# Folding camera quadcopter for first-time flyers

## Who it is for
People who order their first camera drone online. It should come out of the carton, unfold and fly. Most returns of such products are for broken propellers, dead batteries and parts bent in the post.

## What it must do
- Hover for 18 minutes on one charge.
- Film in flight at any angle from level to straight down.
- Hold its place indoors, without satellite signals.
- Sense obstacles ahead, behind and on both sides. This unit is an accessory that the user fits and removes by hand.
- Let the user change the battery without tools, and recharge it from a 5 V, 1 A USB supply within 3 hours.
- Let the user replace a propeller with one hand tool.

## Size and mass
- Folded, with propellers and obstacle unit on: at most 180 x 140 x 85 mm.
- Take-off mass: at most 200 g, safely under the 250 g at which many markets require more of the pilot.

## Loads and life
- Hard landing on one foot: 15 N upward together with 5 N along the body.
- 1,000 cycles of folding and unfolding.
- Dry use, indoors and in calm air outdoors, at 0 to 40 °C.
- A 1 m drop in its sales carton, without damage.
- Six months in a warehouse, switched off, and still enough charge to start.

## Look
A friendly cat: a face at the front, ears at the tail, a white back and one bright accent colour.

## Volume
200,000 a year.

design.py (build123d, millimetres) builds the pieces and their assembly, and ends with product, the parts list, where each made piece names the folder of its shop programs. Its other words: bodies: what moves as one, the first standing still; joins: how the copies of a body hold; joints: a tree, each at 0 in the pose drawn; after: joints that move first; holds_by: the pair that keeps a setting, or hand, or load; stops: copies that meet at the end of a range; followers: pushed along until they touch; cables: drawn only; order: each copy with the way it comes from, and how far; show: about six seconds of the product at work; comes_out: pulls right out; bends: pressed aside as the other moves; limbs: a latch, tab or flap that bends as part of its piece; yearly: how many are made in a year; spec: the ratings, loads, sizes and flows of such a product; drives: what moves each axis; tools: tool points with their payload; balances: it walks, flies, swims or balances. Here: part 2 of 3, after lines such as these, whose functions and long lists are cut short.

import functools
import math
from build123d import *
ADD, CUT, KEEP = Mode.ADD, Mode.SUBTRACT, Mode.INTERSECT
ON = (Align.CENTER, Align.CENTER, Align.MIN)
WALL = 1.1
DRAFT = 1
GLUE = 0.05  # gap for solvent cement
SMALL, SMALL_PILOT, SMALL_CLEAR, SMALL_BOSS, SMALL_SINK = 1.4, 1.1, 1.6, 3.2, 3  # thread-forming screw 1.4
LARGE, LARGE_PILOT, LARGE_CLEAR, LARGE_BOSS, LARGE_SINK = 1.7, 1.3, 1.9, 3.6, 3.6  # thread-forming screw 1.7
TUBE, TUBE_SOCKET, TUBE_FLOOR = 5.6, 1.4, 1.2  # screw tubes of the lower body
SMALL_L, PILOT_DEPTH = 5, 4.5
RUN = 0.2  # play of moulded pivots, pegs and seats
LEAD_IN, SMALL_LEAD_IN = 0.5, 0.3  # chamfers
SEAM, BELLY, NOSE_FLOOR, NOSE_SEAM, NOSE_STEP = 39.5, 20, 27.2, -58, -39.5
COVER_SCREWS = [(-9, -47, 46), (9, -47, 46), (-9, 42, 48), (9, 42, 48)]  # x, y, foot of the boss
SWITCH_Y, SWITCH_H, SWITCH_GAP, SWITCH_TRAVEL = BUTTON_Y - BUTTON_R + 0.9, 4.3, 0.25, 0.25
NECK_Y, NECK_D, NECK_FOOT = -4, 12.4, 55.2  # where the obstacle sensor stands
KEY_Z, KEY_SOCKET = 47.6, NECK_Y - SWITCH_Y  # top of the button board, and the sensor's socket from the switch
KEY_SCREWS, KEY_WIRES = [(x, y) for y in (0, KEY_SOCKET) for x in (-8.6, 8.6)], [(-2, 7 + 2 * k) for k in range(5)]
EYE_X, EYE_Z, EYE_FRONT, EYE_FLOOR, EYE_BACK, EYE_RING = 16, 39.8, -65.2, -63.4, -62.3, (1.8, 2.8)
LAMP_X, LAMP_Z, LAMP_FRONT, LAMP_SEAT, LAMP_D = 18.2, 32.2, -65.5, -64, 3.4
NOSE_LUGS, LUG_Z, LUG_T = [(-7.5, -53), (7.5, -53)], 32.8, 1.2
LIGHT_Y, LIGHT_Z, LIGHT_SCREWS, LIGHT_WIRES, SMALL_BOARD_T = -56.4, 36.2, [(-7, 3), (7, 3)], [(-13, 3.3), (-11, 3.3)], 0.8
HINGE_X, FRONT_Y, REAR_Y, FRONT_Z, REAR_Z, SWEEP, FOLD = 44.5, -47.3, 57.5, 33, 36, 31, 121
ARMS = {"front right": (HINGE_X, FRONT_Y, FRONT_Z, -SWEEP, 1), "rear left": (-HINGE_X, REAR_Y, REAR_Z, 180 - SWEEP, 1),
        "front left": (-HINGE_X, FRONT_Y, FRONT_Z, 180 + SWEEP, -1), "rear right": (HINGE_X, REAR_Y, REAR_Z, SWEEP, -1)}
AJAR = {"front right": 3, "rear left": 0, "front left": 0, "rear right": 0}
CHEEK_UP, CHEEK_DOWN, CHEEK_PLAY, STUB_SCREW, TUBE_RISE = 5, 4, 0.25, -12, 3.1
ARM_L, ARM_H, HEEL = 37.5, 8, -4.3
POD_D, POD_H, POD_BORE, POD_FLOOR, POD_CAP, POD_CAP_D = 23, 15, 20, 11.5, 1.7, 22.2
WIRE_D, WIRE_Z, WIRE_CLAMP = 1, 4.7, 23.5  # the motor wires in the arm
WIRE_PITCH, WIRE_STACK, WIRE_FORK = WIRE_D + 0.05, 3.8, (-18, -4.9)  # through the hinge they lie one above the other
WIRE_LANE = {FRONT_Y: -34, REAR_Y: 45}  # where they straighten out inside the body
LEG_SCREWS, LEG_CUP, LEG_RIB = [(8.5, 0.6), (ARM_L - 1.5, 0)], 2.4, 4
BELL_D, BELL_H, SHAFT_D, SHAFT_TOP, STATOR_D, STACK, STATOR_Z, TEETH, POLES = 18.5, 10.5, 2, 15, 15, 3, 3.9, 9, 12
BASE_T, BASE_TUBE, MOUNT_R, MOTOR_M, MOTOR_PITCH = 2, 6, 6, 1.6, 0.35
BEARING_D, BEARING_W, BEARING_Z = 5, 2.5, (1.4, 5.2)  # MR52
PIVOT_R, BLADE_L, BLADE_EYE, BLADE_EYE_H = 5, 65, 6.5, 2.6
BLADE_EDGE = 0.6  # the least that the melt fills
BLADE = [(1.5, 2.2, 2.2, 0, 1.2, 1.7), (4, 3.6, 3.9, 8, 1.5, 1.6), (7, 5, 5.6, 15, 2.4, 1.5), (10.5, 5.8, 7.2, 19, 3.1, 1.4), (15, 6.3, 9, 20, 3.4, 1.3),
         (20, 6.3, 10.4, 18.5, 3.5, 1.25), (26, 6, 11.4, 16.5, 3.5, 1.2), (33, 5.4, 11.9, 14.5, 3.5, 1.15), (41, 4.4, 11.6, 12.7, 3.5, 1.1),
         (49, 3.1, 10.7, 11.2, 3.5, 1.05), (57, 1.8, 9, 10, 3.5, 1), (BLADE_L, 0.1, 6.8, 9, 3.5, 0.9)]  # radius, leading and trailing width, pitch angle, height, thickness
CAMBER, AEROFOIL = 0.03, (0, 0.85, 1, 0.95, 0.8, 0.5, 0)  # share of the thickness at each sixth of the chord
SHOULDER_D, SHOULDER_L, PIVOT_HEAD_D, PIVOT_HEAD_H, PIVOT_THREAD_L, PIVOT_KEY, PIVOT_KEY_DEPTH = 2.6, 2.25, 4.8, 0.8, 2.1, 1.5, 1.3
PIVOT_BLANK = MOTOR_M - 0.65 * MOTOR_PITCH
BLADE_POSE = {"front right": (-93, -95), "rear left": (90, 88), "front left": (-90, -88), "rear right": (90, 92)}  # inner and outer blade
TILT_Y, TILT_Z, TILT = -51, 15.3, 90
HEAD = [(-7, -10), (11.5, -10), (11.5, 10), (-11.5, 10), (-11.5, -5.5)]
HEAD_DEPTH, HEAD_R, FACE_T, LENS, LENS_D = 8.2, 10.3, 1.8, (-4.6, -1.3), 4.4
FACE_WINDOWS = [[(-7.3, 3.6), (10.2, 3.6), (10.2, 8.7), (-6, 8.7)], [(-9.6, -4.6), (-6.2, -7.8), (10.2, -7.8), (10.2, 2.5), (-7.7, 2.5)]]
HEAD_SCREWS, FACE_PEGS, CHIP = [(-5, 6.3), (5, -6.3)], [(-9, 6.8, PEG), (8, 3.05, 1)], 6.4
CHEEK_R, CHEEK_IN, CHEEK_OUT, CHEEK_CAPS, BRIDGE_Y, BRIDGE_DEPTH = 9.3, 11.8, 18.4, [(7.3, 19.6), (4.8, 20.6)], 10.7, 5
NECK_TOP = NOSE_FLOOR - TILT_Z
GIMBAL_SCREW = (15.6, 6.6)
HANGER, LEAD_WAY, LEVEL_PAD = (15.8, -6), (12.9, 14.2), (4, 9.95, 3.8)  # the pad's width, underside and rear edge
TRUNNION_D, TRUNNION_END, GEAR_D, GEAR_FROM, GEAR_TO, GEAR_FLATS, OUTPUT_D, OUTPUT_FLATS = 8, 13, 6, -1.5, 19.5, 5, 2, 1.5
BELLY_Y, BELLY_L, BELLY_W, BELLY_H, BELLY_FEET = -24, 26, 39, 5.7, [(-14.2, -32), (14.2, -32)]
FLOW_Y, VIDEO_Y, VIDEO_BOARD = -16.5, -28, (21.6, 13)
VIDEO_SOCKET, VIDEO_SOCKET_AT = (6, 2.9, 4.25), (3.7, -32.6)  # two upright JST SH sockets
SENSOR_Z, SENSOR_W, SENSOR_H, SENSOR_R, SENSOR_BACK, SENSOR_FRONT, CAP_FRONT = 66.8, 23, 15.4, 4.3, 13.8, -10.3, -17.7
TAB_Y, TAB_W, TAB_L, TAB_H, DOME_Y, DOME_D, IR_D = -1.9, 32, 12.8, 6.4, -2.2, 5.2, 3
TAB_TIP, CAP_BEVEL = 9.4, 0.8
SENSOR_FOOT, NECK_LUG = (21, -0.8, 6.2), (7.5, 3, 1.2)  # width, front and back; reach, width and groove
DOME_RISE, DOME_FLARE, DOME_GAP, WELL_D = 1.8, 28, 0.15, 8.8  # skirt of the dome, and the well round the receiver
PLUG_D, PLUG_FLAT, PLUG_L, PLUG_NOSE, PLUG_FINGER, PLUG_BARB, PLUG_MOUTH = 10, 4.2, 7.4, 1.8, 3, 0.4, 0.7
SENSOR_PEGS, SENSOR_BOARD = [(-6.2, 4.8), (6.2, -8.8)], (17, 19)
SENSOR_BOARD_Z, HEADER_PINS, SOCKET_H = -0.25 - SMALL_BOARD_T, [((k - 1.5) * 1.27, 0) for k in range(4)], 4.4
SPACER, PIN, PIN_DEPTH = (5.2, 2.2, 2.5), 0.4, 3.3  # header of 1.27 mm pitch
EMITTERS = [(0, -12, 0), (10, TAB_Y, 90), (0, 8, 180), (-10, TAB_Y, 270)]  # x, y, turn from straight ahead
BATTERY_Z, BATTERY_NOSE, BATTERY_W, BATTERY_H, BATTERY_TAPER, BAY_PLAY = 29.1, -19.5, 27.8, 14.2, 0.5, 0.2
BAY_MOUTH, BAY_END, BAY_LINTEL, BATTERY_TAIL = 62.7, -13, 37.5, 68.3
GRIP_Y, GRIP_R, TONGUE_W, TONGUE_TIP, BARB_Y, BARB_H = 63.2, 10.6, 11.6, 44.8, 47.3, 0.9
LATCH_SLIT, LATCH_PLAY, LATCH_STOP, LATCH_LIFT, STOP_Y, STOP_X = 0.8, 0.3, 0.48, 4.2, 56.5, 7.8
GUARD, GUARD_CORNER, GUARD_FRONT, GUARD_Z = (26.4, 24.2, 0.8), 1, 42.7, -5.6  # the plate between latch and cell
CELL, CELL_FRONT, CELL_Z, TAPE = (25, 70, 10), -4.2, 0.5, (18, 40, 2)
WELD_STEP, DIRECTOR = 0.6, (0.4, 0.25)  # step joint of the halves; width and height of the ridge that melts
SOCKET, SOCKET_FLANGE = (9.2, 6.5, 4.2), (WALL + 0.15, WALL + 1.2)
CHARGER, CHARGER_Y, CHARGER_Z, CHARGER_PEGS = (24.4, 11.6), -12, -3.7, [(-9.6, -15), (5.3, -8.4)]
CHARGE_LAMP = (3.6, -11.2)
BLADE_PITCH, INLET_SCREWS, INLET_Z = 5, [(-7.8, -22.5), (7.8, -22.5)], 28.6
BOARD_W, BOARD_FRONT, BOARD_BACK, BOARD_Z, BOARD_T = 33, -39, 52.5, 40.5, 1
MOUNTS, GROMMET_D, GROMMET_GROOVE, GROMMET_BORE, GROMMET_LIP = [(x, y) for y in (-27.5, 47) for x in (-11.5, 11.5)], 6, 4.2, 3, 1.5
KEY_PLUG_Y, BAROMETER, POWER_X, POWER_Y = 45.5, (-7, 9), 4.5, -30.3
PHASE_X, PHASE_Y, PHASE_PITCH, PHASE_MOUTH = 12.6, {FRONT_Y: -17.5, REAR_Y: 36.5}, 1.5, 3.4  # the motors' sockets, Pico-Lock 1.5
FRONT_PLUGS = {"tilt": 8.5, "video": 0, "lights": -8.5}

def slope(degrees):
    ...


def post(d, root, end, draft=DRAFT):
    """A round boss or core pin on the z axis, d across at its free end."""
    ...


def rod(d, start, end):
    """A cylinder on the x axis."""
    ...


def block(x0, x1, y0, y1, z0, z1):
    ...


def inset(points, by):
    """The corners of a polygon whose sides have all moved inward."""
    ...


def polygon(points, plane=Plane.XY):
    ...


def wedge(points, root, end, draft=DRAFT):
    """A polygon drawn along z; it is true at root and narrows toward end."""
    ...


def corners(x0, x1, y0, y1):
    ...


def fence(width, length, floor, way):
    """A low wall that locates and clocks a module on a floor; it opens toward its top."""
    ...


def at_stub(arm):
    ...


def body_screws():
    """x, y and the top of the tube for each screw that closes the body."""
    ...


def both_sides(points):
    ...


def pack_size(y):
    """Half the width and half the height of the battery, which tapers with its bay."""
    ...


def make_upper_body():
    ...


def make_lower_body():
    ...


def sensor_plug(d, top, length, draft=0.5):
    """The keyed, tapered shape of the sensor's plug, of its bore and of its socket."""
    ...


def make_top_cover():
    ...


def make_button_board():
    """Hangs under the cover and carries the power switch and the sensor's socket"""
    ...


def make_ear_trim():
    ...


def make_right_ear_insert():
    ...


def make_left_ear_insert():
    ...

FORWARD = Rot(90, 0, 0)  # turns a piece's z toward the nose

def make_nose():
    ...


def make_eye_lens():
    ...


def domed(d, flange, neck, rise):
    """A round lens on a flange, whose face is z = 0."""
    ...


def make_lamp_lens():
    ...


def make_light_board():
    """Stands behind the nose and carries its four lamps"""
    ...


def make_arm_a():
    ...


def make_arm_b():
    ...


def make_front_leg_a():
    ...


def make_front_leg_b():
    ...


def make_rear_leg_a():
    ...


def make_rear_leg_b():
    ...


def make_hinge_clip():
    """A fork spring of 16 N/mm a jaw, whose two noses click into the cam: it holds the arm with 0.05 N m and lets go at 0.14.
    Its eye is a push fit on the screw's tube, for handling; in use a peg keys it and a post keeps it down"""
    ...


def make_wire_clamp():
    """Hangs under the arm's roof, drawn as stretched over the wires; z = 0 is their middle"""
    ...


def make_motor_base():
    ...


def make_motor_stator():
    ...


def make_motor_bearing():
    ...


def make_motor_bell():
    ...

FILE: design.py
def make_motor_magnets():
    with BuildPart() as magnets:
        with BuildSketch(Plane.XY.offset(STATOR_Z - 0.3)):
            Circle(BELL_D / 2 - 0.6)
            Circle(STATOR_D / 2 + 0.2, mode=CUT)
            with PolarLocations(STATOR_D / 2, POLES):
                Rectangle(1.9, 0.7, mode=CUT)
        extrude(amount=STACK + 0.6)
    return magnets.part


def blade_line(row, hand, share):
    """A point on the mean line of a blade's section, at a share of the chord from the leading edge."""
    radius, lead, trail, pitch, height, _ = row
    across, inside = lead - share * (lead + trail), min(max(share, 0), 1)
    return Vector(radius, -hand * across, height + across * slope(pitch) + 4 * CAMBER * (lead + trail) * inside * (1 - inside))


def blade(hand):
    """Hand 1 turns clockwise, seen from above."""
    sections = []
    for row in BLADE:
        shares = [k / 6 for k in range(7)]
        halves = [Vector(0, 0, (BLADE_EDGE + (row[5] - BLADE_EDGE) * share) / 2) for share in AEROFOIL]
        top, bottom = ([blade_line(row, hand, s) + h * way for s, h in zip(shares, halves)] for way in (1, -1))
        sections.append(Wire([Edge.make_spline(top, parameters=shares), Edge.make_line(top[-1], bottom[-1]),
                              Edge.make_spline(bottom[::-1], parameters=shares), Edge.make_line(bottom[0], top[0])]))
    tip = Pos(BLADE_L, hand * (BLADE[-1][2] - BLADE[-1][1]) / 2, -2)
    with BuildPart() as piece:
        add(Solid.make_loft(sections))
        with BuildSketch(Plane(tip)):  # round corners at the tip
            Rectangle(4.6, 12)
            with Locations((-0.05, 0)):
                RectangleRounded(8, 7.9, 2, align=(Align.MAX, Align.CENTER), mode=CUT)
        extrude(amount=10, mode=CUT)
        Cylinder(BLADE_EYE / 2, BLADE_EYE_H, align=ON)
        add([post(SHOULDER_D + RUN, -1, 4, 0), post(PIVOT_HEAD_D + 0.4, 4, SHOULDER_L - RUN, 0)], mode=CUT)
    return piece.part


@functools.cache
def make_blade_a():
    return blade(1)


@functools.cache
def make_blade_b():
    return blade(-1)


def pivot_screw_profile(shank):
    """The thread ends one pitch short of the shoulder, on a neck of the blank's size."""
    top, neck = SHOULDER_L + PIVOT_HEAD_H, [(shank / 2, -MOTOR_PITCH), (PIVOT_BLANK / 2, -MOTOR_PITCH)] if shank > PIVOT_BLANK else []
    return [(0, -PIVOT_THREAD_L), (shank / 2 - 0.15, -PIVOT_THREAD_L), (shank / 2, 0.2 - PIVOT_THREAD_L), *neck, (PIVOT_BLANK / 2, 0), (SHOULDER_D / 2, 0), (SHOULDER_D / 2, SHOULDER_L),
            (PIVOT_HEAD_D / 2, SHOULDER_L), (PIVOT_HEAD_D / 2, top - 0.25), (PIVOT_HEAD_D / 2 - 0.25, top), (0, top)]


def make_blade_screw():
    with BuildPart() as screw:
        with BuildSketch(Plane.XZ):
            Polygon(*pivot_screw_profile(MOTOR_M), align=None)
        revolve(axis=Axis.Z)
        with BuildSketch(Plane.XY.offset(SHOULDER_L + PIVOT_HEAD_H)):
            RegularPolygon(PIVOT_KEY / 2, 6, major_radius=False)
        extrude(amount=-PIVOT_KEY_DEPTH, mode=CUT)
    return screw.part


# ---------------------------------------------------------------- camera

def cheek_form(side, way, wall):
    """One cheek (way: 1 right, -1 left) of the front (side 1) or back (-1) of the gimbal."""
    neck = (6 if side > 0 else 8.3) - wall
    with BuildPart() as form:
        with BuildSketch(Plane.YZ):
            Circle(CHEEK_R - wall)
            Rectangle(NECK_TOP + 1, 2 * neck, align=(Align.MIN, Align.CENTER))
        extrude(amount=20 * way)
        add(wedge(corners(way * (CHEEK_IN + wall), way * (CHEEK_OUT - wall), -12, NECK_TOP - wall), 0, 11 * side, 0.7), mode=KEEP)
    return form.part


def lead_way(way):
    """The notch by which a lead leaves a cheek."""
    return wedge(corners(way * LEAD_WAY[0], way * LEAD_WAY[1], 9, 13), -4, 1, -0.5)


def gimbal(side):
    with BuildPart() as half:
        for way in (-1, 1):
            add(cheek_form(side, way, 0))
            for r, end in CHEEK_CAPS:
                cap = [(way * 17.5, 0), (way * end, 0), (way * (end - 0.3), r - 0.3), (way * (end - 0.7), r), (way * 17.5, r)]
                revolve(Face(polygon(cap)), Axis.X)
            x, y = way * GIMBAL_SCREW[0], GIMBAL_SCREW[1]
            boss = wedge(corners(way * (LEAD_WAY[1] + 0.1 if side < 0 else CHEEK_IN), way * 19, y - (1.7 if side < 0 else 2.6), 13), 11 * side, 0, 0.5)
            add(cheek_form(side, way, WALL) - boss, mode=CUT)
            add(rod(TRUNNION_D + RUN, 0, way * (TRUNNION_END + RUN)), mode=CUT)
            if side > 0:
                add([Pos(x, y) * post(SMALL_SINK, 10, TUBE_FLOOR), Pos(x, y) * post(SMALL_CLEAR, -1, 3, 0)], mode=CUT)
                add(wedge(corners(way * (CHEEK_IN + WALL), way * (CHEEK_OUT - WALL - 0.1), 9.2, NECK_TOP - WALL), 0, 4.7, 0.7), mode=CUT)  # coring
            else:
                add([Pos(x, y) * post(SMALL_PILOT, 1, -PILOT_DEPTH, 0), lead_way(way),
                     Pos(way * HANGER[0], 0, HANGER[1]) * Rot(-90, 0, 0) * post(SMALL_PILOT, 13, NECK_TOP - PILOT_DEPTH, 0)], mode=CUT)
        add(wedge(corners(-CHEEK_IN - 0.5, CHEEK_IN + 0.5, BRIDGE_Y, NECK_TOP), 0, side * BRIDGE_DEPTH, 0.7))
        if side > 0:  # the pad on which the head stops when it is level
            width, under, edge = LEVEL_PAD
            with BuildSketch(Plane.YZ):
                Polygon((BRIDGE_Y, 0), (BRIDGE_Y + 0.5, 0), (BRIDGE_Y + 0.5, BRIDGE_DEPTH), (under, BRIDGE_DEPTH), (under, edge), align=None)
            extrude(amount=width / 2, both=True)
        add(rod(GEAR_D + 0.1, 16, GEAR_TO) & block(0, 20, -GEAR_FLATS / 2, GEAR_FLATS / 2, -5, 5), mode=CUT)  # keyed seat of the gearmotor
        split(bisect_by=Plane.XY, keep=Keep.TOP if side > 0 else Keep.BOTTOM)
    return half.part


def make_gimbal_front():
    return gimbal(1)


def make_gimbal_back():
    return gimbal(-1)


def head_plan(by):
    with BuildSketch() as plan:
        Polygon(*inset(HEAD, by), align=None)
        fillet(plan.vertices(), 2 - by)
    return plan.sketch


def head_form(side, wall):
    with BuildPart() as form:
        extrude(head_plan(wall), amount=HEAD_DEPTH - wall if side > 0 else -HEAD_R - 1, taper=DRAFT)
        if side < 0:
            add(rod(2 * (HEAD_R - wall), -15, 15), mode=KEEP)
    return form.part


def head(side):
    with BuildPart() as half:
        add(head_form(side, 0))
        add([rod(TRUNNION_D, way * 11, way * TRUNNION_END) & block(-20, 20, -5, 5, 0, 5 * side) for way in (-1, 1)])  # half trunnions
        add([head_form(side, WALL), rod(GEAR_D + RUN, -14, 14)], mode=CUT)
        if side < 0:  # a fork that keys the gearmotor's shaft
            add(wedge(corners(GEAR_FROM - 2.1, GEAR_FROM - 0.3, -2.4, 2.4), -HEAD_R + WALL / 2, OUTPUT_D / 2 + LEAD_IN, 0.7) - block(-9, 9, -9, 9, -20, -HEAD_R + 0.7))
            add([block(-9, 0, -OUTPUT_FLATS / 2, OUTPUT_FLATS / 2, -OUTPUT_D / 2 - 0.05, 3),
                 wedge(corners(-9, 0, -OUTPUT_FLATS / 2, OUTPUT_FLATS / 2), OUTPUT_D / 2, 2, -45)], mode=CUT)
        for x, y in HEAD_SCREWS:
            add((Pos(x, y) * post(SMALL_BOSS if side > 0 else TUBE, 11 * side, 0)) & head_form(side, WALL / 2))
            with Locations((x, y)):
                add(post(SMALL_PILOT, -1, PILOT_DEPTH, 0) if side > 0 else [post(SMALL_SINK, -11, -TUBE_FLOOR), post(SMALL_CLEAR, 1, -3, 0)], mode=CUT)
        if side > 0:
            with Locations(LENS):
                add(fence(CHIP, CHIP, HEAD_DEPTH - WALL, -1))
                add(post(LENS_D + RUN, 6, 10, 0), mode=CUT)
            add([Pos(x, y) * post(d + RUN, 6, 10, 0) for x, y, d in FACE_PEGS], mode=CUT)
        else:  # the fin that meets the bridge when the camera looks straight down
            add(wedge(corners(-2, 2, -BRIDGE_DEPTH - 1.3, -BRIDGE_DEPTH + 0.05), -7.9, -11.6, 0.7) - head_form(side, WALL / 2))
    return half.part


def make_camera_front():
    return head(1)


def make_camera_back():
    return head(-1)


def make_camera_face():
    with BuildPart() as face:
        extrude(head_plan(0.15), amount=FACE_T)
        chamfer(face.faces().sort_by(Axis.Z)[-1].edges(), 0.3)
        with BuildSketch() as windows:
            for window in FACE_WINDOWS:
                Polygon(*window, align=None)
            fillet(windows.vertices(), 0.9)
        extrude(amount=FACE_T, mode=CUT)
        add([Pos(x, y) * post(d, 0, -1.5, 0) for x, y, d in FACE_PEGS])
    return face.part


def camera_module(deep, lens):
    """A camera chip under its lens; z = 0 is the shoulder that it sits on."""
    with BuildPart() as module:
        Box(CHIP, CHIP, deep, align=(Align.CENTER, Align.CENTER, Align.MAX))
        Cylinder(LENS_D / 2, lens, align=ON)
        with Locations((0, 0, lens)):
            Cone(0.7, 1.5, 0.5, align=(Align.CENTER, Align.CENTER, Align.MAX), mode=CUT)
    return module.part


def make_front_camera():
    return camera_module(3.2, 1.8)


def make_bottom_camera():
    return camera_module(3, 1)


def make_tilt_motor():
    with BuildPart() as case:
        add(rod(GEAR_D, GEAR_FROM, GEAR_TO))
        add([block(16.9, GEAR_TO + 1, way * GEAR_FLATS / 2, way * 4, -4, 4) for way in (-1, 1)], mode=CUT)
        add(rod(OUTPUT_D + 0.06, GEAR_FROM - 1, GEAR_FROM + 2), mode=CUT)
    return case.part


def make_tilt_shaft():
    with BuildPart() as shaft:
        add(rod(OUTPUT_D, GEAR_FROM - 2.5, GEAR_FROM + 1.95))
        add([block(GEAR_FROM - 3, GEAR_FROM - 0.2, way * OUTPUT_FLATS / 2, way * 2, -2, 2) for way in (-1, 1)], mode=CUT)
    return shaft.part


# ---------------------------------------------------------------- belly

def belly_form(wall):
    with BuildPart() as form:
        with BuildSketch(Plane((0, BELLY_Y, 0))):
            RectangleRounded(BELLY_W - 2 * wall, BELLY_L - 2 * wall, 4.5 - wall)
        extrude(amount=wall - BELLY_H, taper=10)
        fillet(form.edges().group_by(Axis.Z)[0], 1.8 - wall)
    return form.part


def belly_vents():
    return [wedge(corners(side * 16.6, side * 21, y - 0.7, y + 0.7), -2.6, -BELLY_H - 1, -2) for side in (-1, 1) for y in (-26.5, -23.5, -20.5, -17.5)]


def make_belly_cover():
    with BuildPart() as cover:
        add(belly_form(0))
        with Locations(*BELLY_FEET):
            add(post(6, 0.5 - BELLY_H, -BELLY_H - 1, 15))
        add(belly_form(WALL), mode=CUT)
        add(belly_vents(), mode=CUT)
        for x, y in BELLY_FEET:  # a screw goes up through each foot
            add((Pos(x, y) * post(TUBE, -BELLY_H, 0)) & belly_form(WALL / 2))
            with Locations((x, y)):
                add([post(SMALL_SINK, -BELLY_H - 2, -TUBE_FLOOR), post(SMALL_CLEAR, 1, -3, 0)], mode=CUT)
        for y, size in ((VIDEO_Y, VIDEO_BOARD), (FLOW_Y, (CHIP, CHIP))):
            add((Pos(0, y) * fence(*size, WALL - BELLY_H, 1)) & belly_form(WALL / 2))
        with Locations((0, FLOW_Y)):
            add(post(LENS_D + RUN, 0, -BELLY_H - 1, 0), mode=CUT)
    return cover.part


def make_video_module():
    with BuildPart() as module:
        Box(*VIDEO_BOARD, SMALL_BOARD_T, align=ON)
        with Locations((-3.5, 1.5, SMALL_BOARD_T)):
            Box(14, 8, 1.8, align=ON)  # shield can
        with Locations((8, 3, SMALL_BOARD_T)):
            Box(5, 4, 1.2, align=ON)  # the bottom camera's socket
        with Locations(*both_sides([(VIDEO_SOCKET_AT[0], VIDEO_SOCKET_AT[1] - VIDEO_Y, SMALL_BOARD_T)])):  # for the front camera and the main board
            Box(*VIDEO_SOCKET, align=ON)
            with Locations((0, 0, 1)):
                Box(VIDEO_SOCKET[0] - 0.9, VIDEO_SOCKET[1] - 1, VIDEO_SOCKET[2], align=ON, mode=CUT)
    return module.part


# ---------------------------------------------------------------- obstacle sensor

def sensor_barrel(side, by, front, back):
    with BuildPart() as barrel:
        with BuildSketch():
            Polygon(*corners(by - SENSOR_W / 2, SENSOR_W / 2 - by, front, back), align=None)
        extrude(amount=side * (SENSOR_H / 2 - by), taper=DRAFT)
        fillet(barrel.faces().sort_by(Axis.Z)[-1 if side > 0 else 0].edges().group_by(lambda e: round(abs(e.center().X), 1))[-1], SENSOR_R - by)
    return barrel.part


def sensor_form(side, wall):
    with BuildPart() as form:
        add(sensor_barrel(side, wall, SENSOR_FRONT + wall, SENSOR_BACK - wall))
        add(sensor_barrel(side, wall + 0.8, SENSOR_FRONT - 3.5 - 2 * wall, SENSOR_FRONT + 2))  # spigot for the cap
        half = [(SENSOR_W / 2 - 2, -TAB_L / 2 - 0.9), (TAB_W / 2, -TAB_TIP / 2), (TAB_W / 2, TAB_TIP / 2), (SENSOR_W / 2 - 2, TAB_L / 2 + 0.9)]
        tabs = wedge(inset(half + [(-x, -y) for x, y in half], wall), 0, side * (TAB_H / 2 - wall))
        tips = [edge for edge in tabs.edges() if abs(edge.tangent_at().Z) > 0.9 and abs(edge.center().X) > SENSOR_W / 2 + 1]
        add(Pos(0, TAB_Y) * tabs.fillet(2.5 - wall, tips))
        if side < 0:  # the round neck, and the wide foot behind it
            width, front, back = SENSOR_FOOT
            foot = NECK_FOOT - SENSOR_Z + wall
            add([Pos(0, NECK_Y) * post(NECK_D - 2 * wall, -4, foot), wedge(inset(corners(-width / 2, width / 2, front, back), wall), -4, foot)])
    return form.part


def board_peg(side, floor, seat, thickness):
    """A shouldered peg (below) or the tube that meets it (above): they hold a board and locate two halves."""
    if side < 0:
        return post(3.2, floor, seat) + post(1.4, seat, seat + thickness + 2, 0)
    return post(3.4, floor, seat + thickness) - post(1.4 + RUN, seat, seat + thickness + 2.6, 0)


def sensor_eyes():
    """The openings of the side and rear emitters."""
    sides = [Pos(0, TAB_Y) * rod(d, way * start, way * 17) for way in (-1, 1) for d, start in ((IR_D + 0.2, 14), (IR_D + 1.6, TAB_W / 2 - 0.3))]
    return [*sides, Rot(0, 0, 90) * rod(IR_D + 0.2, SENSOR_BACK - 2, SENSOR_BACK + 1)]


def spacer_window():
    """Centres the header's lower spacer on the plug"""
    x, y, foot = (SPACER[0] + RUN) / 2, (SPACER[1] + RUN) / 2, NECK_FOOT - SENSOR_Z
    return wedge(corners(-x, x, NECK_Y - y, NECK_Y + y), foot, foot + WALL + 0.5, -15)


def dome_skirt(gap):
    """The flared skirt of the dome, which passes through the roof; z = 0 is the roof's underside."""
    return post(DOME_D + 2 * gap, 0, WALL, DOME_FLARE)


def plug():
    """Two of its sides are slit free; their barbs snap under the cover's socket and let go with a pull"""
    foot, d, length = NECK_FOOT - SENSOR_Z, PLUG_D - RUN, PLUG_L - 0.7
    lip, end, r = foot - PLUG_L, foot - PLUG_L - PLUG_NOSE, PLUG_D / 2 - PLUG_L * slope(0.5)
    barb = [(r - 0.4, lip + 0.3), (r + PLUG_BARB, lip - 0.5), (r + PLUG_BARB, lip - 0.8), (r - 0.2, end), (r - 0.4, end)]
    fingers = block(-6, 6, NECK_Y - PLUG_FINGER / 2, NECK_Y + PLUG_FINGER / 2, end - 1, foot)
    with BuildPart() as piece:
        add(sensor_plug(d, foot, PLUG_L + PLUG_NOSE))
        add(Pos(0, NECK_Y) * Solid.revolve(Face(polygon(barb, Plane.XZ)), 360, Axis.Z) & fingers)
        nose = sensor_plug(d + 1, foot, length - 0.4, 0) + sensor_plug(d + 0.7, foot - length + 0.4, 0.8, 45)
        add(nose + fingers, mode=KEEP)
        add([wedge(corners(-6, 6, NECK_Y + way * (PLUG_FINGER / 2 - 0.1), NECK_Y + way * (PLUG_FINGER / 2 + WALL)), end - 0.5, foot, 0.5) for way in (-1, 1)], mode=CUT)
        add(sensor_plug(d - 2 * WALL - 0.2, foot, PLUG_L + PLUG_NOSE + 1, -0.5), mode=CUT)
    return piece.part


def sensor_half(side):
    foot, roof = NECK_FOOT - SENSOR_Z, SENSOR_H / 2 - WALL
    with BuildPart() as half:
        add(sensor_form(side, 0))
        with Locations(Pos(0, SENSOR_BACK - 0.5, 0) * Rot(-90, 0, 0)):
            add(post(5, 0, 0.8, 0) & block(-3, 3, 0, -3 * side, -1, 2))
        if side < 0:  # a grooved lug on each side of the neck
            reach, width, groove = NECK_LUG
            add(wedge(corners(-reach, reach, NECK_Y - width / 2, NECK_Y + width / 2), 0.5 - SENSOR_H / 2, foot))
            add([wedge(corners(way * (reach - 0.5), way * (reach + 1), NECK_Y - groove / 2, NECK_Y + groove / 2), -0.6 - SENSOR_H / 2, foot - 1, -DRAFT) for way in (-1, 1)], mode=CUT)
        add(sensor_form(side, WALL), mode=CUT)
        add(sensor_eyes(), mode=CUT)
        add([(Pos(x, y) * board_peg(side, SENSOR_H / 2 if side > 0 else foot, SENSOR_BOARD_Z, SMALL_BOARD_T)) & (sensor_form(side, WALL / 2) + block(-9, 9, -12, 9, -3, 3))
             for x, y in SENSOR_PEGS])
        if side > 0:  # a well screens the receiver from the emitters
            with Locations((0, DOME_Y)):
                add(post(WELL_D + 2 * WALL, roof + WALL / 2, SENSOR_BOARD_Z + SMALL_BOARD_T + 0.1, 0.5))
                add([post(WELL_D, -1, roof, 0.5), Pos(0, 0, roof) * dome_skirt(DOME_GAP)], mode=CUT)
        else:
            add(plug())
            add(spacer_window(), mode=CUT)
    return half.part


def make_sensor_top():
    return sensor_half(1)


def make_sensor_base():
    return sensor_half(-1)


def cap_form(wall):
    with BuildPart() as form:
        with BuildSketch():
            RectangleRounded(SENSOR_W + 0.8 - 2 * wall, SENSOR_H + 0.8 - 2 * wall, SENSOR_R + 0.3 - wall)
        extrude(amount=SENSOR_FRONT - CAP_FRONT - wall, taper=0.7)
    return form.part


def make_sensor_cap():
    deep = SENSOR_FRONT - CAP_FRONT
    with BuildPart() as cap:
        add(cap_form(0))
        chamfer(cap.faces().sort_by(Axis.Z)[-1].edges(), CAP_BEVEL)
        add(post(5, deep - 0.5, deep + 0.6, 0))
        add([cap_form(WALL), post(IR_D + 0.2, 0, deep + 1, 0)], mode=CUT)
    return cap.part


def make_sensor_dome():
    """Solid. Its cap bends a level echo down onto the far side of the skirt, which lies in air and reflects it to the receiver."""
    with BuildPart() as dome:
        add([domed(DOME_D, WELL_D - RUN, WALL, DOME_RISE), dome_skirt(0)])
    return dome.part


def make_sensor_board():
    with BuildPart() as board:
        with BuildSketch():
            with Locations((0, -2)):
                RectangleRounded(*SENSOR_BOARD, 1)
            with Locations(*SENSOR_PEGS):
                Circle(0.8, mode=CUT)
        extrude(amount=SMALL_BOARD_T)
    return board.part


def make_infrared_emitter():
    with BuildPart() as led:
        Cylinder(1.9, 1, align=ON)
        Cylinder(IR_D / 2, 3.7, align=ON)
        with Locations((0, 0, 3.7)):
            Sphere(IR_D / 2 - 0.01)
        add([block(x - 0.25, x + 0.25, -0.25, 0.25, -3.5, 0) for x in (-1.27, 1.27)])
    return led.part


def make_sensor_header():
    """Stacking header of 1.27 mm pitch; z = 0 is the underside of its board."""
    under = SENSOR_Z + SENSOR_BOARD_Z
    tip, pin = KEY_Z + SOCKET_H - PIN_DEPTH - under, corners(-PIN / 2, PIN / 2, -PIN / 2, PIN / 2)
    with BuildPart() as header:
        with Locations((0, 0, 0), (0, 0, NECK_FOOT + WALL - under)):
            Box(*SPACER, align=(Align.CENTER, Align.CENTER, Align.MAX))
        with Locations(*HEADER_PINS):
            add([wedge(pin, -1, tip + 0.3, 0), wedge(pin, tip + 0.3, tip, 25)])
    return header.part


def make_sensor_socket():
    pin = corners(-PIN / 2, PIN / 2, -PIN / 2, PIN / 2)
    with BuildPart() as socket:
        Box(5.6, 2.4, SOCKET_H, align=ON)
        with Locations(*HEADER_PINS):  # each hole has a funnel
            add([wedge(pin, SOCKET_H - PIN_DEPTH - 0.5, SOCKET_H, 0), wedge(pin, SOCKET_H - 0.5, SOCKET_H, -35)], mode=CUT)
    return socket.part


# ---------------------------------------------------------------- battery

def pack_form(side, wall):
    sections = []
    for y in (BATTERY_NOSE - 1, BATTERY_TAIL):
        w, h = (half - wall for half in pack_size(y))
        edge, bevel = w - h * slope(DRAFT), 1.6 - 0.6 * wall
        half = [(w, 0), (edge, side * (h - bevel)), (edge - bevel, side * h)]
        sections.append(polygon(half + [(-x, z) for x, z in half[::-1]], Plane.XZ.offset(-y)))
    return Solid.make_loft(sections, ruled=True) & wedge(corners(-20, 20, BATTERY_NOSE + wall, BATTERY_TAIL - max(wall, 0.6)), 0, 10 * side)


def pack_half(side):
    with BuildPart() as half:
        with BuildSketch():
            Polygon((-15.7, BAY_MOUTH), (15.7, BAY_MOUTH), (14.8, BATTERY_TAIL), (-14.8, BATTERY_TAIL), align=None)
        extrude(amount=BAY_LINTEL - BAY_PLAY - BATTERY_Z if side > 0 else BELLY - BATTERY_Z, taper=DRAFT)
        chamfer(half.faces().sort_by(Axis.Z)[-1 if side > 0 else 0].edges().group_by(lambda e: round(abs(e.center().X), 1))[-1], 1.5)
        add(pack_form(side, 0))
        add(pack_form(side, WALL), mode=CUT)
        with Locations(*CHARGER_PEGS):
            add(board_peg(side, side * (BATTERY_H / 2 - 0.5), CHARGER_Z, SMALL_BOARD_T))
    return half.part


def pack_rim(by):
    """The outline of the case at its seam, drawn in by a margin."""
    front, back = pack_size(BATTERY_NOSE)[0], pack_size(BATTERY_TAIL)[0]
    return inset([(-front, BATTERY_NOSE), (front, BATTERY_NOSE), (back, BATTERY_TAIL), (-back, BATTERY_TAIL)], by)


def weld_tongue(welded):
    """The tray's half of the step joint. As moulded it carries the energy director, which the weld melts flat"""
    width, high = DIRECTOR
    outside, top = WALL / 2 + GLUE, WELD_STEP if welded else WELD_STEP - 0.1
    tongue = wedge(pack_rim(outside), 0, top) - wedge(pack_rim(WALL), 0, top, -DRAFT)
    middle = (outside + WALL) / 2
    director = wedge(pack_rim(middle - width / 2), top, top + high, 35) - wedge(pack_rim(middle + width / 2), top, top + high, -35)
    return tongue if welded else tongue + director


def weld_rebate():
    return wedge(pack_rim(WALL / 2), 0, WELD_STEP) - wedge(pack_rim(WALL + RUN), -1, 1, 0)


def socket_window(foot):
    return wedge(corners(-SOCKET[0] / 2 - 0.05, SOCKET[0] / 2 + 0.05, BATTERY_NOSE - 1, BATTERY_NOSE + 2), SOCKET[2] + 0.1, foot, -0.5)


def usb_window():
    """Takes the plug of a micro USB lead, 6.9 x 1.8."""
    return wedge(corners(12, 16, CHARGER_Y - 4.2, CHARGER_Y + 4.2), CHARGER_Z + SMALL_BOARD_T - 0.3, 1, -DRAFT)


def make_battery_lid():
    with BuildPart() as lid:
        add(pack_half(1))
        add([weld_rebate(), socket_window(-1), Pos(CHARGE_LAMP) * post(1.5, 5, 9, 0)], mode=CUT)
        for side in (-1, 1):  # ribs behind the socket's flange take the push of plugging in
            rib = wedge(corners(side * (SOCKET[0] / 2 + 0.05), side * (SOCKET[0] / 2 + 0.15 + WALL), BATTERY_NOSE + SOCKET_FLANGE[1] + 0.05, BATTERY_NOSE + 8), BATTERY_H / 2 - WALL / 2, 1, 0.5)
            add(rib.chamfer(SMALL_LEAD_IN, None, rib.faces().sort_by(Axis.Z)[0].edges()))
    return lid.part

def latch_plan(margin):
    """The half-round grip and the tongue in front of it."""
    with BuildSketch() as plan:
        with Locations((0, GRIP_Y)):
            Circle(GRIP_R + margin)
            Rectangle(30, 30, align=(Align.CENTER, Align.MIN), mode=CUT)
        Polygon(*corners(-TONGUE_W / 2 - margin, TONGUE_W / 2 + margin, TONGUE_TIP - margin, GRIP_Y), align=None)
    return plan.sketch


def make_battery_tray(welded=True):
    under, grip = -pack_size(BARB_Y)[1], BELLY - BATTERY_Z
    with BuildPart() as tray:
        add(pack_half(-1))
        add(weld_tongue(welded) - socket_window(0))
        with BuildSketch(Plane.XY.offset(GUARD_Z)):  # a coaming round the latch carries the cell's guard, and a rib locates it
            add(latch_plan(LATCH_SLIT + WALL))
            Polygon(*corners(-GRIP_R - LATCH_SLIT - WALL, GRIP_R + LATCH_SLIT + WALL, GRIP_Y, BATTERY_TAIL - WALL / 2), align=None)
        extrude(amount=under + WALL / 2 - GUARD_Z)
        add(wedge(corners(-GUARD[0] / 2 + 2, GUARD[0] / 2 - 2, GUARD_FRONT - RUN - WALL, GUARD_FRONT - RUN), under + WALL / 2, GUARD_Z + GUARD[2] - RUN))
        extrude(Pos(0, 0, grip + WALL) * latch_plan(LATCH_SLIT), amount=3, mode=CUT)  # the floor is open over the latch, and the cap cored behind it
        add(block(-GRIP_R - LATCH_SLIT, GRIP_R + LATCH_SLIT, GRIP_Y - 0.1, BATTERY_TAIL - WALL - 0.2, grip + WALL, grip + WALL + 3), mode=CUT)
        with BuildSketch(Plane((0, GRIP_Y, grip))):
            Circle(GRIP_R)
            Rectangle(30, 30, align=(Align.CENTER, Align.MIN), mode=CUT)
        extrude(amount=WALL)
        with BuildSketch(Plane((0, 58, grip))):  # ribs
            with GridLocations(0, 1.2, 1, 5):
                Rectangle(8, 0.6)
        extrude(amount=-0.3)
        with BuildSketch(Plane.XY.offset(grip + WALL)):  # the step up to the tongue
            with Locations((0, GRIP_Y)):
                Circle(GRIP_R)
            Polygon(*corners(-TONGUE_W / 2, TONGUE_W / 2, TONGUE_TIP, GRIP_Y - GRIP_R + 2.5), align=None, mode=KEEP)
        extrude(amount=0.5)
        with BuildSketch(Plane.YZ):  # tongue, and barb with its lead-in
            Polygon((TONGUE_TIP, under + 0.6), (TONGUE_TIP, under), (BARB_Y - 0.5, under - BARB_H), (BARB_Y, under - BARB_H), (BARB_Y, under),
                    (GRIP_Y - GRIP_R + 2.5, under), (GRIP_Y - GRIP_R + 2.5, under + WALL), (GRIP_Y - GRIP_R - 1, under + WALL), align=None)
        extrude(amount=TONGUE_W / 2, both=True)
        add(block(-STOP_X, STOP_X, STOP_Y, STOP_Y + WALL, grip + WALL / 2, GUARD_Z - LATCH_STOP))  # stops a hard press on the guard, at its ends, near the coaming
        add(block(1.5 - STOP_X, STOP_X - 1.5, STOP_Y - 1, STOP_Y + 2, GUARD_Z - LATCH_STOP - 0.4, GUARD_Z), mode=CUT)
        with BuildSketch(Plane((0, 26.5, 0.2 - pack_size(26.5)[1]), x_dir=(1, 0, 0), z_dir=(0, slope(BATTERY_TAPER), 1))):  # label recess
            RectangleRounded(18, 27, 1.5)
        extrude(amount=-1, mode=CUT)
        add(usb_window(), mode=CUT)
    return tray.part


def make_cell_guard():
    """Closes the tray's floor over the latch"""
    with BuildPart() as guard:
        with BuildSketch():
            RectangleRounded(*GUARD[:2], GUARD_CORNER)
        extrude(amount=GUARD[2])
    return guard.part


def make_cell():
    with BuildPart() as cell:
        Box(*CELL)
        fillet(cell.edges().filter_by(Axis.Y), 2)
    return cell.part


def make_cell_tape():
    with BuildPart() as tape:
        Box(*TAPE, align=(Align.CENTER, Align.CENTER, Align.MAX))
    return tape.part


def make_charger_board():
    with BuildPart() as board:
        with BuildSketch():
            with Locations((0, CHARGER_Y)):
                RectangleRounded(*CHARGER, 1)
            with Locations(*CHARGER_PEGS):
                Circle(0.8, mode=CUT)
        extrude(amount=SMALL_BOARD_T)
    return board.part


def contact_blades(start, end):
    return [block(x - 0.3, x + 0.3, start, end, 0.8, 3.4) for x in (-BLADE_PITCH / 2, BLADE_PITCH / 2)]


def make_battery_socket():
    """Its mouth is at y = 0."""
    with BuildPart() as socket:
        Box(*SOCKET, align=(Align.CENTER, Align.MIN, Align.MIN))
        add(block(-SOCKET[0] / 2 - 1, SOCKET[0] / 2 + 1, *SOCKET_FLANGE, 0, SOCKET[2] + 0.8))
        add(contact_blades(-1, 5.5), mode=CUT)
    return socket.part


def make_battery_inlet():
    """Its blades stand out from y = 0."""
    seat, middle = INLET_Z - BATTERY_Z, INLET_SCREWS[0][1] - BATTERY_NOSE
    with BuildPart() as inlet:
        add(block(-5.5, 5.5, -5.5, -0.5, seat, 4.5))
        with BuildSketch(Plane((0, middle, seat))):
            SlotCenterToCenter(2 * INLET_SCREWS[1][0], 3.8)
            with Locations(*[(x, 0) for x, _ in INLET_SCREWS]):
                Circle(SMALL_CLEAR / 2, mode=CUT)
        extrude(amount=LUG_T)
        add(contact_blades(-1, 5))
    return inlet.part


# ---------------------------------------------------------------- main board and small bought parts

def make_main_board():
    with BuildPart() as board:
        with BuildSketch():
            with Locations((0, (BOARD_FRONT + BOARD_BACK) / 2)):
                RectangleRounded(BOARD_W, BOARD_BACK - BOARD_FRONT, 2)
            with Locations(*MOUNTS):
                Circle(GROMMET_GROOVE / 2, mode=CUT)
        extrude(amount=BOARD_T)
    return board.part


def make_grommet():
    """Drawn as its screw squeezes it against the post"""
    with BuildPart() as grommet:
        add([post(GROMMET_D, -GROMMET_LIP, 0, 0), post(GROMMET_GROOVE, 0, BOARD_T, 0), post(GROMMET_D, BOARD_T, BOARD_T + GROMMET_LIP, 0)])
        add(post(GROMMET_BORE, -3, 4, 0), mode=CUT)
    return grommet.part


def make_barometer_foam():
    with BuildPart() as foam:
        Box(5.5, 5.5, 4, align=ON)
        Box(3.2, 3.4, 1.6, align=ON, mode=CUT)
    return foam.part


def make_switch_body():
    with BuildPart() as body:
        Box(6, 6, 3.5, align=ON)
        add([block(side * 2.7, side * 4.5, y - 0.35, y + 0.35, 0, 0.3) for side in (-1, 1) for y in (-2.25, 2.25)])
        add(post(3.7, 4, 2.2, 0), mode=CUT)
    return body.part


def make_switch_button():
    with BuildPart() as button:
        add(post(3.5, 2.7, SWITCH_H, 0))
        chamfer(button.edges().group_by(Axis.Z)[-1], 0.15)
    return button.part


def pan_screw(d, length, head, high, point):
    with BuildPart() as screw:
        with BuildSketch(Plane.XZ):
            Polygon((0, -length), (0.15 if point > 0.5 else d / 2 - point, -length), (d / 2, point - length), (d / 2, 0), (head / 2, 0), (head / 2, 0.55 * high),
                    (0.35 * head, high), (0, high), align=None)
        revolve(axis=Axis.Z)
        with BuildSketch(Plane.XY.offset(high)):
            Rectangle(d, 0.25 * d)
            Rectangle(0.25 * d, d)
        extrude(amount=-0.6 * high, mode=CUT)
    return screw.part


def make_small_screw():
    return pan_screw(SMALL, SMALL_L, 2.7, 1.16, 1.12)


def make_body_screw():
    return pan_screw(LARGE, 6, 3.2, 1.41, 1.36)


def make_board_screw():
    return pan_screw(SMALL, 4, 4.6, 1, 1.12)


def make_motor_screw():
    return pan_screw(MOTOR_M, 3, 3.2, 1.3, 0.19)


# ---------------------------------------------------------------- places

UPWARD = Rot(180, 0, 0)  # a screw that is driven from below
CAMERA = Pos(0, TILT_Y, TILT_Z) * FORWARD
LIGHTS = Pos(0, LIGHT_Y, LIGHT_Z) * FORWARD
SENSOR, BATTERY, BOARD_TOP = Pos(0, 0, SENSOR_Z), Pos(0, 0, BATTERY_Z), Pos(0, 0, BOARD_Z + BOARD_T)
KEY = Pos(0, SWITCH_Y, KEY_Z)
VIDEO = Pos(0, VIDEO_Y, BELLY - BELLY_H + WALL + GLUE)


def at_arm(name):
    return at_stub(name) * Pos(0, 0, ARMS[name][2]) * Rot(0, 0, ARMS[name][4] * (FOLD - AJAR[name]))


def at_motor(name):
    return at_arm(name) * Pos(ARM_L, 0, POD_FLOOR)


def at_bell(name):
    return Pos(at_motor(name).position) * Rot(0, 0, -AJAR[name])


def outward(name):
    return math.copysign(1, ARMS[name][0])


def at_pivot(name, k):
    """k: 0 the inner blade, 1 the outer."""
    return Pos((at_bell(name) * Pos(outward(name) * PIVOT_R * (2 * k - 1), 0, BELL_H)).position)


def at_blade(name, k):
    return at_pivot(name, k) * Pos(0, 0, 0.05) * Rot(0, 0, BLADE_POSE[name][k])


if __name__ == "__main__":
    small_screw, body_screw, blade_screw, board_screw, motor_screw = make_small_screw(), make_body_screw(), make_blade_screw(), make_board_screw(), make_motor_screw()
    base, stator, bearing, bell, magnets = make_motor_base(), make_motor_stator(), make_motor_bearing(), make_motor_bell(), make_motor_magnets()
    clip, grommet, eye_lens, lamp_lens, emitter = make_hinge_clip(), make_grommet(), make_eye_lens(), make_lamp_lens(), make_infrared_emitter()
    hands = {hand: [name for name in ARMS if ARMS[name][4] == hand] for hand in (1, -1)}
    assembly = Compound(children=[
        Pos() * make_lower_body(),  # Lower body-1
        Pos() * make_upper_body(),  # Upper body-1
        Pos() * make_top_cover(),  # Top cover-1
        Pos() * make_ear_trim(),  # Ear trim-1
        Pos() * make_right_ear_insert(),  # Right ear insert-1
        Pos() * make_left_ear_insert(),  # Left ear insert-1
        *[Pos(x, y, foot - WALL) * UPWARD * small_screw for x, y, foot in COVER_SCREWS],  # Cover screw
        *[Pos(x, y, top - TUBE_SOCKET - TUBE_FLOOR) * UPWARD * body_screw for x, y, top in body_screws()],  # Body screw
        Pos() * make_nose(),  # Nose-1
        *[Pos(side * EYE_X, EYE_BACK, EYE_Z) * FORWARD * eye_lens for side in (-1, 1)],  # Eye lens
        *[Pos(side * LAMP_X, LAMP_SEAT, LAMP_Z) * FORWARD * lamp_lens for side in (-1, 1)],  # Lamp lens
        LIGHTS * make_light_board(),  # Light board-1
        *[LIGHTS * Pos(x, y) * UPWARD * small_screw for x, y in LIGHT_SCREWS],  # Light screw
        *[Pos(x, y, LUG_Z + LUG_T) * small_screw for x, y in NOSE_LUGS],  # Nose screw
        *[at_arm(name) * make_arm_a() for name in hands[1]],  # Arm A
        *[at_arm(name) * make_arm_b() for name in hands[-1]],  # Arm B
        at_arm("front right") * make_front_leg_a(),  # Front leg A-1
        at_arm("rear left") * make_rear_leg_a(),  # Rear leg A-1
        at_arm("front left") * make_front_leg_b(),  # Front leg B-1
        at_arm("rear right") * make_rear_leg_b(),  # Rear leg B-1
        *[at_arm(name) * Pos(x, y * ARMS[name][4], LEG_CUP - WALL) * UPWARD * small_screw for name in ARMS for x, y in LEG_SCREWS],  # Leg screw
        *[at_stub(name) * Pos(0, 0, ARMS[name][2] - CHEEK_DOWN + WALL) * clip for name in ARMS],  # Hinge clip
        *[at_arm(name) * Pos(WIRE_CLAMP, 0, WIRE_Z) * make_wire_clamp() for name in ARMS],  # Wire clamp
        *[at_motor(name) * base for name in ARMS],  # Motor base
        *[at_motor(name) * stator for name in ARMS],  # Motor stator
        *[at_motor(name) * Pos(0, 0, z) * bearing for name in ARMS for z in BEARING_Z],  # Motor bearing
        *[at_bell(name) * bell for name in ARMS],  # Motor bell
        *[at_bell(name) * magnets for name in ARMS],  # Motor magnets
        *[at_motor(name) * Rot(0, 0, 120 * k) * Pos(MOUNT_R, 0, -WALL) * UPWARD * motor_screw for name in ARMS for k in range(3)],  # Motor screw
        *[at_blade(name, k) * make_blade_a() for name in hands[-1] for k in (0, 1)],  # Blade A
        *[at_blade(name, k) * make_blade_b() for name in hands[1] for k in (0, 1)],  # Blade B
        *[at_pivot(name, k) * blade_screw for name in ARMS for k in (0, 1)],  # Blade screw
        CAMERA * make_gimbal_front(),  # Gimbal front-1
        CAMERA * make_gimbal_back(),  # Gimbal back-1
        *[CAMERA * Pos(x, y, TUBE_FLOOR) * small_screw for x, y in both_sides([GIMBAL_SCREW])],  # Gimbal screw
        *[Pos(side * HANGER[0], TILT_Y - HANGER[1], NOSE_FLOOR + WALL) * small_screw for side in (-1, 1)],  # Hanger screw
        CAMERA * make_tilt_motor(),  # Tilt motor-1
        CAMERA * make_tilt_shaft(),  # Tilt shaft-1
        CAMERA * make_camera_front(),  # Camera front-1
        CAMERA * make_camera_back(),  # Camera back-1
        CAMERA * Pos(0, 0, HEAD_DEPTH) * make_camera_face(),  # Camera face-1
        CAMERA * Pos(*LENS, HEAD_DEPTH - WALL) * make_front_camera(),  # Front camera-1
        *[CAMERA * Pos(x, y, -TUBE_FLOOR) * UPWARD * small_screw for x, y in HEAD_SCREWS],  # Camera screw
        Pos(0, 0, BELLY) * make_belly_cover(),  # Belly cover-1
        VIDEO * make_video_module(),  # Video module-1
        Pos(0, FLOW_Y, BELLY - BELLY_H + WALL) * UPWARD * make_bottom_camera(),  # Bottom camera-1
        *[Pos(x, y, BELLY - TUBE_FLOOR) * UPWARD * small_screw for x, y in BELLY_FEET],  # Belly screw
        Pos(0, 0, BOARD_Z) * make_main_board(),  # Main board-1
        *[Pos(x, y, BOARD_Z) * grommet for x, y in MOUNTS],  # Grommet
        *[BOARD_TOP * Pos(x, y, GROMMET_LIP) * board_screw for x, y in MOUNTS],  # Board screw
        BOARD_TOP * Pos(*BAROMETER) * make_barometer_foam(),  # Barometer foam-1
        KEY * Pos(0, 0, -SMALL_BOARD_T) * make_button_board(),  # Button board-1
        *[KEY * Pos(x, y, -SMALL_BOARD_T) * UPWARD * small_screw for x, y in KEY_SCREWS],  # Button screw
        KEY * make_switch_body(),  # Switch body-1
        KEY * make_switch_button(),  # Switch button-1
        KEY * Pos(0, KEY_SOCKET) * make_sensor_socket(),  # Sensor socket-1
        BATTERY * Pos(0, BATTERY_NOSE) * make_battery_inlet(),  # Battery inlet-1
        *[Pos(x, y, INLET_Z + LUG_T) * small_screw for x, y in INLET_SCREWS],  # Inlet screw
        SENSOR * make_sensor_base(),  # Sensor base-1
        SENSOR * make_sensor_top(),  # Sensor top-1
        SENSOR * Pos(0, SENSOR_FRONT) * FORWARD * make_sensor_cap(),  # Sensor cap-1
        SENSOR * Pos(0, DOME_Y, SENSOR_H / 2 - WALL) * make_sensor_dome(),  # Sensor dome-1
        SENSOR * Pos(0, 0, SENSOR_BOARD_Z) * make_sensor_board(),  # Sensor board-1
        SENSOR * Pos(0, NECK_Y, SENSOR_BOARD_Z) * make_sensor_header(),  # Sensor header-1
        *[SENSOR * Pos(x, y) * Rot(0, 0, turn) * FORWARD * emitter for x, y, turn in EMITTERS],  # Infrared emitter
        BATTERY * make_battery_tray(),  # Battery tray-1
        BATTERY * make_battery_lid(),  # Battery lid-1
        BATTERY * Pos(0, GUARD_FRONT + GUARD[1] / 2, GUARD_Z) * make_cell_guard(),  # Cell guard-1
        BATTERY * Pos(0, CELL_FRONT + CELL[1] / 2, CELL_Z) * make_cell(),  # Cell-1
        BATTERY * Pos(0, 20.5, CELL_Z - CELL[2] / 2) * make_cell_tape(),  # Cell tape-1
        BATTERY * Pos(0, 0, CHARGER_Z) * make_charger_board(),  # Charger board-1
        BATTERY * Pos(0, BATTERY_NOSE) * make_battery_socket(),  # Battery socket-1
    ])


# ---------------------------------------------------------------- product

def point(place, *at):
    return [round(v, 2) for v in (place * Pos(*at)).position]


def copies(name, count, first=1):
    return [f"{name}-{k}" for k in range(first, first + count)]


def made(name, material, finish, **more):
    return {name: {"folder": name.lower().replace(" ", "_"), "material": material, "finish": finish, **more}}


def unit(name, material, finish, grams, **more):
    return {"bought": name, "material": material, "finish": finish, "grams": grams, **more}


def tapped(places, top, bottom):
    return [{"male": False, "d": MOTOR_M, "pitch": MOTOR_PITCH, "from": [x, y, top], "to": [x, y, bottom]} for x, y in places]


def lead(d, finish, *runs):
    """A cable through runs of (body, place, points); at each point it heads along the circle through that point and its neighbours on the same body."""
    stops = [(body, (place * Pos(*at)).position) for body, place, points in runs for at in points]
    steps = [Vector(), *((b - a) / (b - a).length ** 2 * (one == other) for (one, a), (other, b) in zip(stops, stops[1:])), Vector()]
    return {"d": d, "finish": finish, "through": [[body, [round(v, 2) for v in at], [round(v, 3) for v in (before + after).normalized()]]
                                                  for (body, at), before, after in zip(stops, steps, steps[1:])]}


def bend(centre, first, second, radius, angle=90):
    """Points of an arc that begins on the first direction from its centre and turns toward the second."""
    count = math.ceil(angle / 30)
    turns = [math.radians(angle * k / count) for k in range(count + 1)]
    return [tuple(Vector(centre) + (Vector(first) * math.cos(turn) + Vector(second) * math.sin(turn)) * radius) for turn in turns]


def phase_lead(name, k):
    """One of a motor's three wires: down through the pod, along the arm, out of its heel, through the stub's fork to the plug on the main board."""
    _, y, z, _, hand = ARMS[name]
    side, ahead, lane = outward(name), math.copysign(1, y), WIRE_PITCH * (k - 1)
    level, socket = WIRE_STACK + lane, BOARD_Z + BOARD_T + 1
    in_arm = [(ARM_L - MOUNT_R - 0.6, lane, POD_FLOOR + 3), *bend((ARM_L - MOUNT_R - 4.1, lane, WIRE_Z + 3.5), RIGHT, BELOW, 3.5),
              (WIRE_CLAMP + 2, lane, WIRE_Z), (WIRE_CLAMP - 2, lane, WIRE_Z), (15, 0.7 * lane - 1.5, 4.2 + 0.75 * lane), (8.5, -2.6, level), (4, -1.5, level), (1.5, -0.3, level)]
    in_stub = [(-9, -4.3, z + level), (STUB_SCREW, WIRE_FORK[1], z + level), *[(WIRE_FORK[0] + x, WIRE_FORK[1], z + level) for x in (1.2, -0.9)]]
    reach = 5 - PHASE_PITCH * (k - 1)
    centre = (side * (PHASE_X + PHASE_MOUTH + 2), PHASE_Y[y] + 5 * ahead, socket)
    middle = (side * (PHASE_X + PHASE_MOUTH + 2.1 + reach), WIRE_LANE[y], socket - 0.55 * (socket - z - level))
    inside = [middle, *bend(centre, (side, 0, 0), (0, -ahead, 0), reach), (side * (PHASE_X + PHASE_MOUTH), centre[1] - ahead * reach, socket)]
    return lead(WIRE_D, ("red", "black", "white")[k] + " rubber", (f"{name} arm", at_arm(name), [(u, v * hand, w) for u, v, w in in_arm]),
                ("frame", at_stub(name), [(u, v * hand, w) for u, v, w in in_stub]), ("frame", Pos(), inside))


def power_lead(side):
    """From the inlet round a loop, which leaves the board free on its grommets, and up into the board."""
    hole, level, radius, turn = Vector(POWER_X, POWER_Y, BOARD_Z), BATTERY_Z + 2.1, 5.6, 255
    out = Vector(BEHIND).rotate(Axis.Z, turn)
    rise = bend(hole + out * radius + Vector(BELOW) * 0.4, BELOW, -out, radius)
    loop = bend(Vector(rise[0]) + out.rotate(Axis.Z, -90) * radius, LEFT, AHEAD, radius, turn)[:-1]
    climb = [(x, y, level + (z - level) * k / len(loop)) for k, (x, y, z) in enumerate(loop)]
    return [(side * x, y, z) for x, y, z in [(BLADE_PITCH / 2, BATTERY_NOSE - 5.5, level), (BLADE_PITCH / 2, POWER_Y, level), *climb, *rise, hole]]


def key_lead(k):
    """One of the five wires from the button board, beside the sensor's socket and along the back to the plug in the tail."""
    (x, y), level, pin = KEY_WIRES[k], KEY_Z + 2.2, 2 - k
    lane, y = 14.6 - 0.65 * k, SWITCH_Y + y
    return [(x, y, KEY_Z), *bend((x + 2, y, level - 2), LEFT, ABOVE, 2), *bend((lane - 3, y + 3, level), AHEAD, RIGHT, 3), (lane, 4, level), (lane / 2 + pin / 2 - 0.2 * k, 20, level),
            (pin, 36, level), *bend((pin, KEY_PLUG_Y - 3, level - 3), ABOVE, BEHIND, 3), (pin, KEY_PLUG_Y, BOARD_Z + BOARD_T + 4.2)]


def to_plug(name, lane=0):
    """The last stretch, up and back into a socket at the main board's front edge."""
    x, level = FRONT_PLUGS[name] + lane, BOARD_Z + BOARD_T + 1.5
    return [*bend((x, BOARD_FRONT - 2, level - 3.5), AHEAD, ABOVE, 3.5), (x, BOARD_FRONT, level)]


MOTOR = "brushless outrunner motor 1503, 3200 KV, 3.7 V 4 A, shaft 2, with lead and plug"
GEARMOTOR = "planetary gear motor 6 x 21, 1:700, 55 rpm at 3.7 V, 0.04 A running, with lead and plug"
SWITCH = "tactile switch 6 x 6 x 4.3, surface mount, 1.6 N"
BLACK, WHITE, GREY, SMOKE = "#262628 plastic", "#f6f6f6 plastic", "#58585a plastic", "#463c35 plastic"
SIDES = (("red rubber", 1), ("black rubber", -1))
ARM_COPIES = dict(zip(ARMS, ("Arm A-1", "Arm A-2", "Arm B-1", "Arm B-2")))
LEG_COPIES = dict(zip(ARMS, ("Front leg A-1", "Rear leg A-1", "Front leg B-1", "Rear leg B-1")))
BLADE_COPIES = dict(zip(((name, k) for name in ARMS for k in (0, 1)), copies("Blade B", 4) + copies("Blade A", 4)))
NUMBER = {name: k + 1 for k, name in enumerate(ARMS)}
ABOVE, BELOW, AHEAD, BEHIND, RIGHT, LEFT = [0, 0, 1], [0, 0, -1], [0, -1, 0], [0, 1, 0], [1, 0, 0], [-1, 0, 0]


def blade_joint(name, k):
    return f"{name} {('inner', 'outer')[k]} blade"


def opening(name, k):
    """The way (1 anticlockwise) in which a blade swings out, and the angle at which it flies."""
    turn = (90 - 90 * outward(name) * (2 * k - 1) - AJAR[name] - BLADE_POSE[name][k] + 180) % 360 - 180
    return math.copysign(1, turn), round(abs(turn))


def motor_parts(name):
    n = NUMBER[name]
    return [f"Motor base-{n}", f"Motor stator-{n}", *copies("Motor bearing", 2, 2 * n - 1)], [f"Motor bell-{n}", f"Motor magnets-{n}"]


def put(names, way=None, travel=25):
    return {"put": names if isinstance(names, list) else [names], **({"from": way, "travel": travel} if way else {})}


def arm_group(name):
    n = NUMBER[name]
    return {"group": name, "steps": [put(ARM_COPIES[name]), put(sum(motor_parts(name), []), ABOVE), put(copies("Motor screw", 3, 3 * n - 2), BELOW),
                                     put(f"Wire clamp-{n}", BELOW), put(LEG_COPIES[name], BELOW), put(copies("Leg screw", 2, 2 * n - 1), BELOW, 45)]}


UNFOLDED = {f"{name} fold": FOLD - AJAR[name] for name in ARMS}
SPREAD = {blade_joint(name, k): opening(name, k)[1] for name, k in BLADE_COPIES}

product = {
    "name": "S2S folding camera quadcopter",
    "yearly": 200000,
    "pieces": {
        **{name: entry for names, material, finish in (
            (("Lower body", "Upper body", "Nose", "Belly cover", "Arm A", "Arm B", "Front leg A", "Front leg B", "Rear leg A", "Rear leg B",
              "Gimbal front", "Gimbal back", "Camera front", "Camera back"), "ABS", BLACK),
            (("Top cover", "Ear trim"), "ABS", WHITE), (("Right ear insert", "Left ear insert"), "ABS", "#f58443 plastic"), (("Camera face",), "ABS", "#cfc8c0 plastic"),
            (("Sensor base", "Sensor top", "Sensor cap", "Battery lid", "Cell guard"), "ABS", GREY), (("Blade A", "Blade B"), "PA6", SMOKE),
            (("Eye lens", "Lamp lens"), "PC", "#f4f4f0 plastic"), (("Sensor dome",), "PC", "#3a3a3c plastic"),
            (("Main board", "Button board", "Light board", "Sensor board", "Charger board"), "FR4", "green plastic"))
           for piece in names for name, entry in made(piece, material, finish).items()},
        **made("Battery tray", "ABS", GREY, set=True),
        **made("Hinge clip", "acetal (POM)", "white plastic", flexible=True),
        # The blade and motor screws have a thread-locking patch, which is not drawn
        **made("Blade screw", "cold-heading steel C10C", "nickel", threads=[{"male": True, "d": MOTOR_M, "pitch": MOTOR_PITCH, "from": [0, 0, -MOTOR_PITCH], "to": [0, 0, -PIVOT_THREAD_L]}]),
        "Motor base": unit(MOTOR, "aluminium 6061", "aluminium", 0.5, threads=tapped([tuple((Rot(0, 0, 120 * k) * Pos(MOUNT_R, 0)).position)[:2] for k in range(3)], 0, BASE_T)),
        "Motor stator": unit(MOTOR, "enamelled copper on silicon steel", "#4a2c1c paint", 3.1),
        "Motor bearing": unit(MOTOR, "bearing steel", "steel", 0.2),
        "Motor bell": unit(MOTOR, "aluminium and steel", "polished aluminium", 2.9, threads=tapped([(-PIVOT_R, 0), (PIVOT_R, 0)], BELL_H, BELL_H - 2.1)),
        "Motor magnets": unit(MOTOR, "neodymium magnet", "nickel", 1.1),
        "Tilt motor": unit(GEARMOTOR, "steel and acetal", "steel", 1.3),
        "Tilt shaft": unit(GEARMOTOR, "acetal", "black plastic", 0.02),
        "Front camera": unit("camera module 720p, 3.3 V 0.2 W, with round lead and plug", "plastic and glass", "#10141f plastic", 0.5),
        "Bottom camera": unit("optical flow camera module, 3.3 V 0.1 W, with lead", "plastic and glass", "#10141f plastic", 0.4),
        "Video module": unit("Wi-Fi video module for two cameras, 3.7 V 0.8 W", "circuit board", "green plastic", 1.8),
        "Infrared emitter": unit("infrared LED 3 mm, 940 nm, 1.3 V 20 mA", "epoxy", "#1a1a24 plastic", 0.1),
        "Sensor header": unit("stacking pin header 1 x 4, 1.27 mm", "brass and PA6", "black plastic", 0.2),
        "Sensor socket": unit("pin socket 1 x 4, 1.27 mm", "brass and PA6", "black plastic", 0.2),
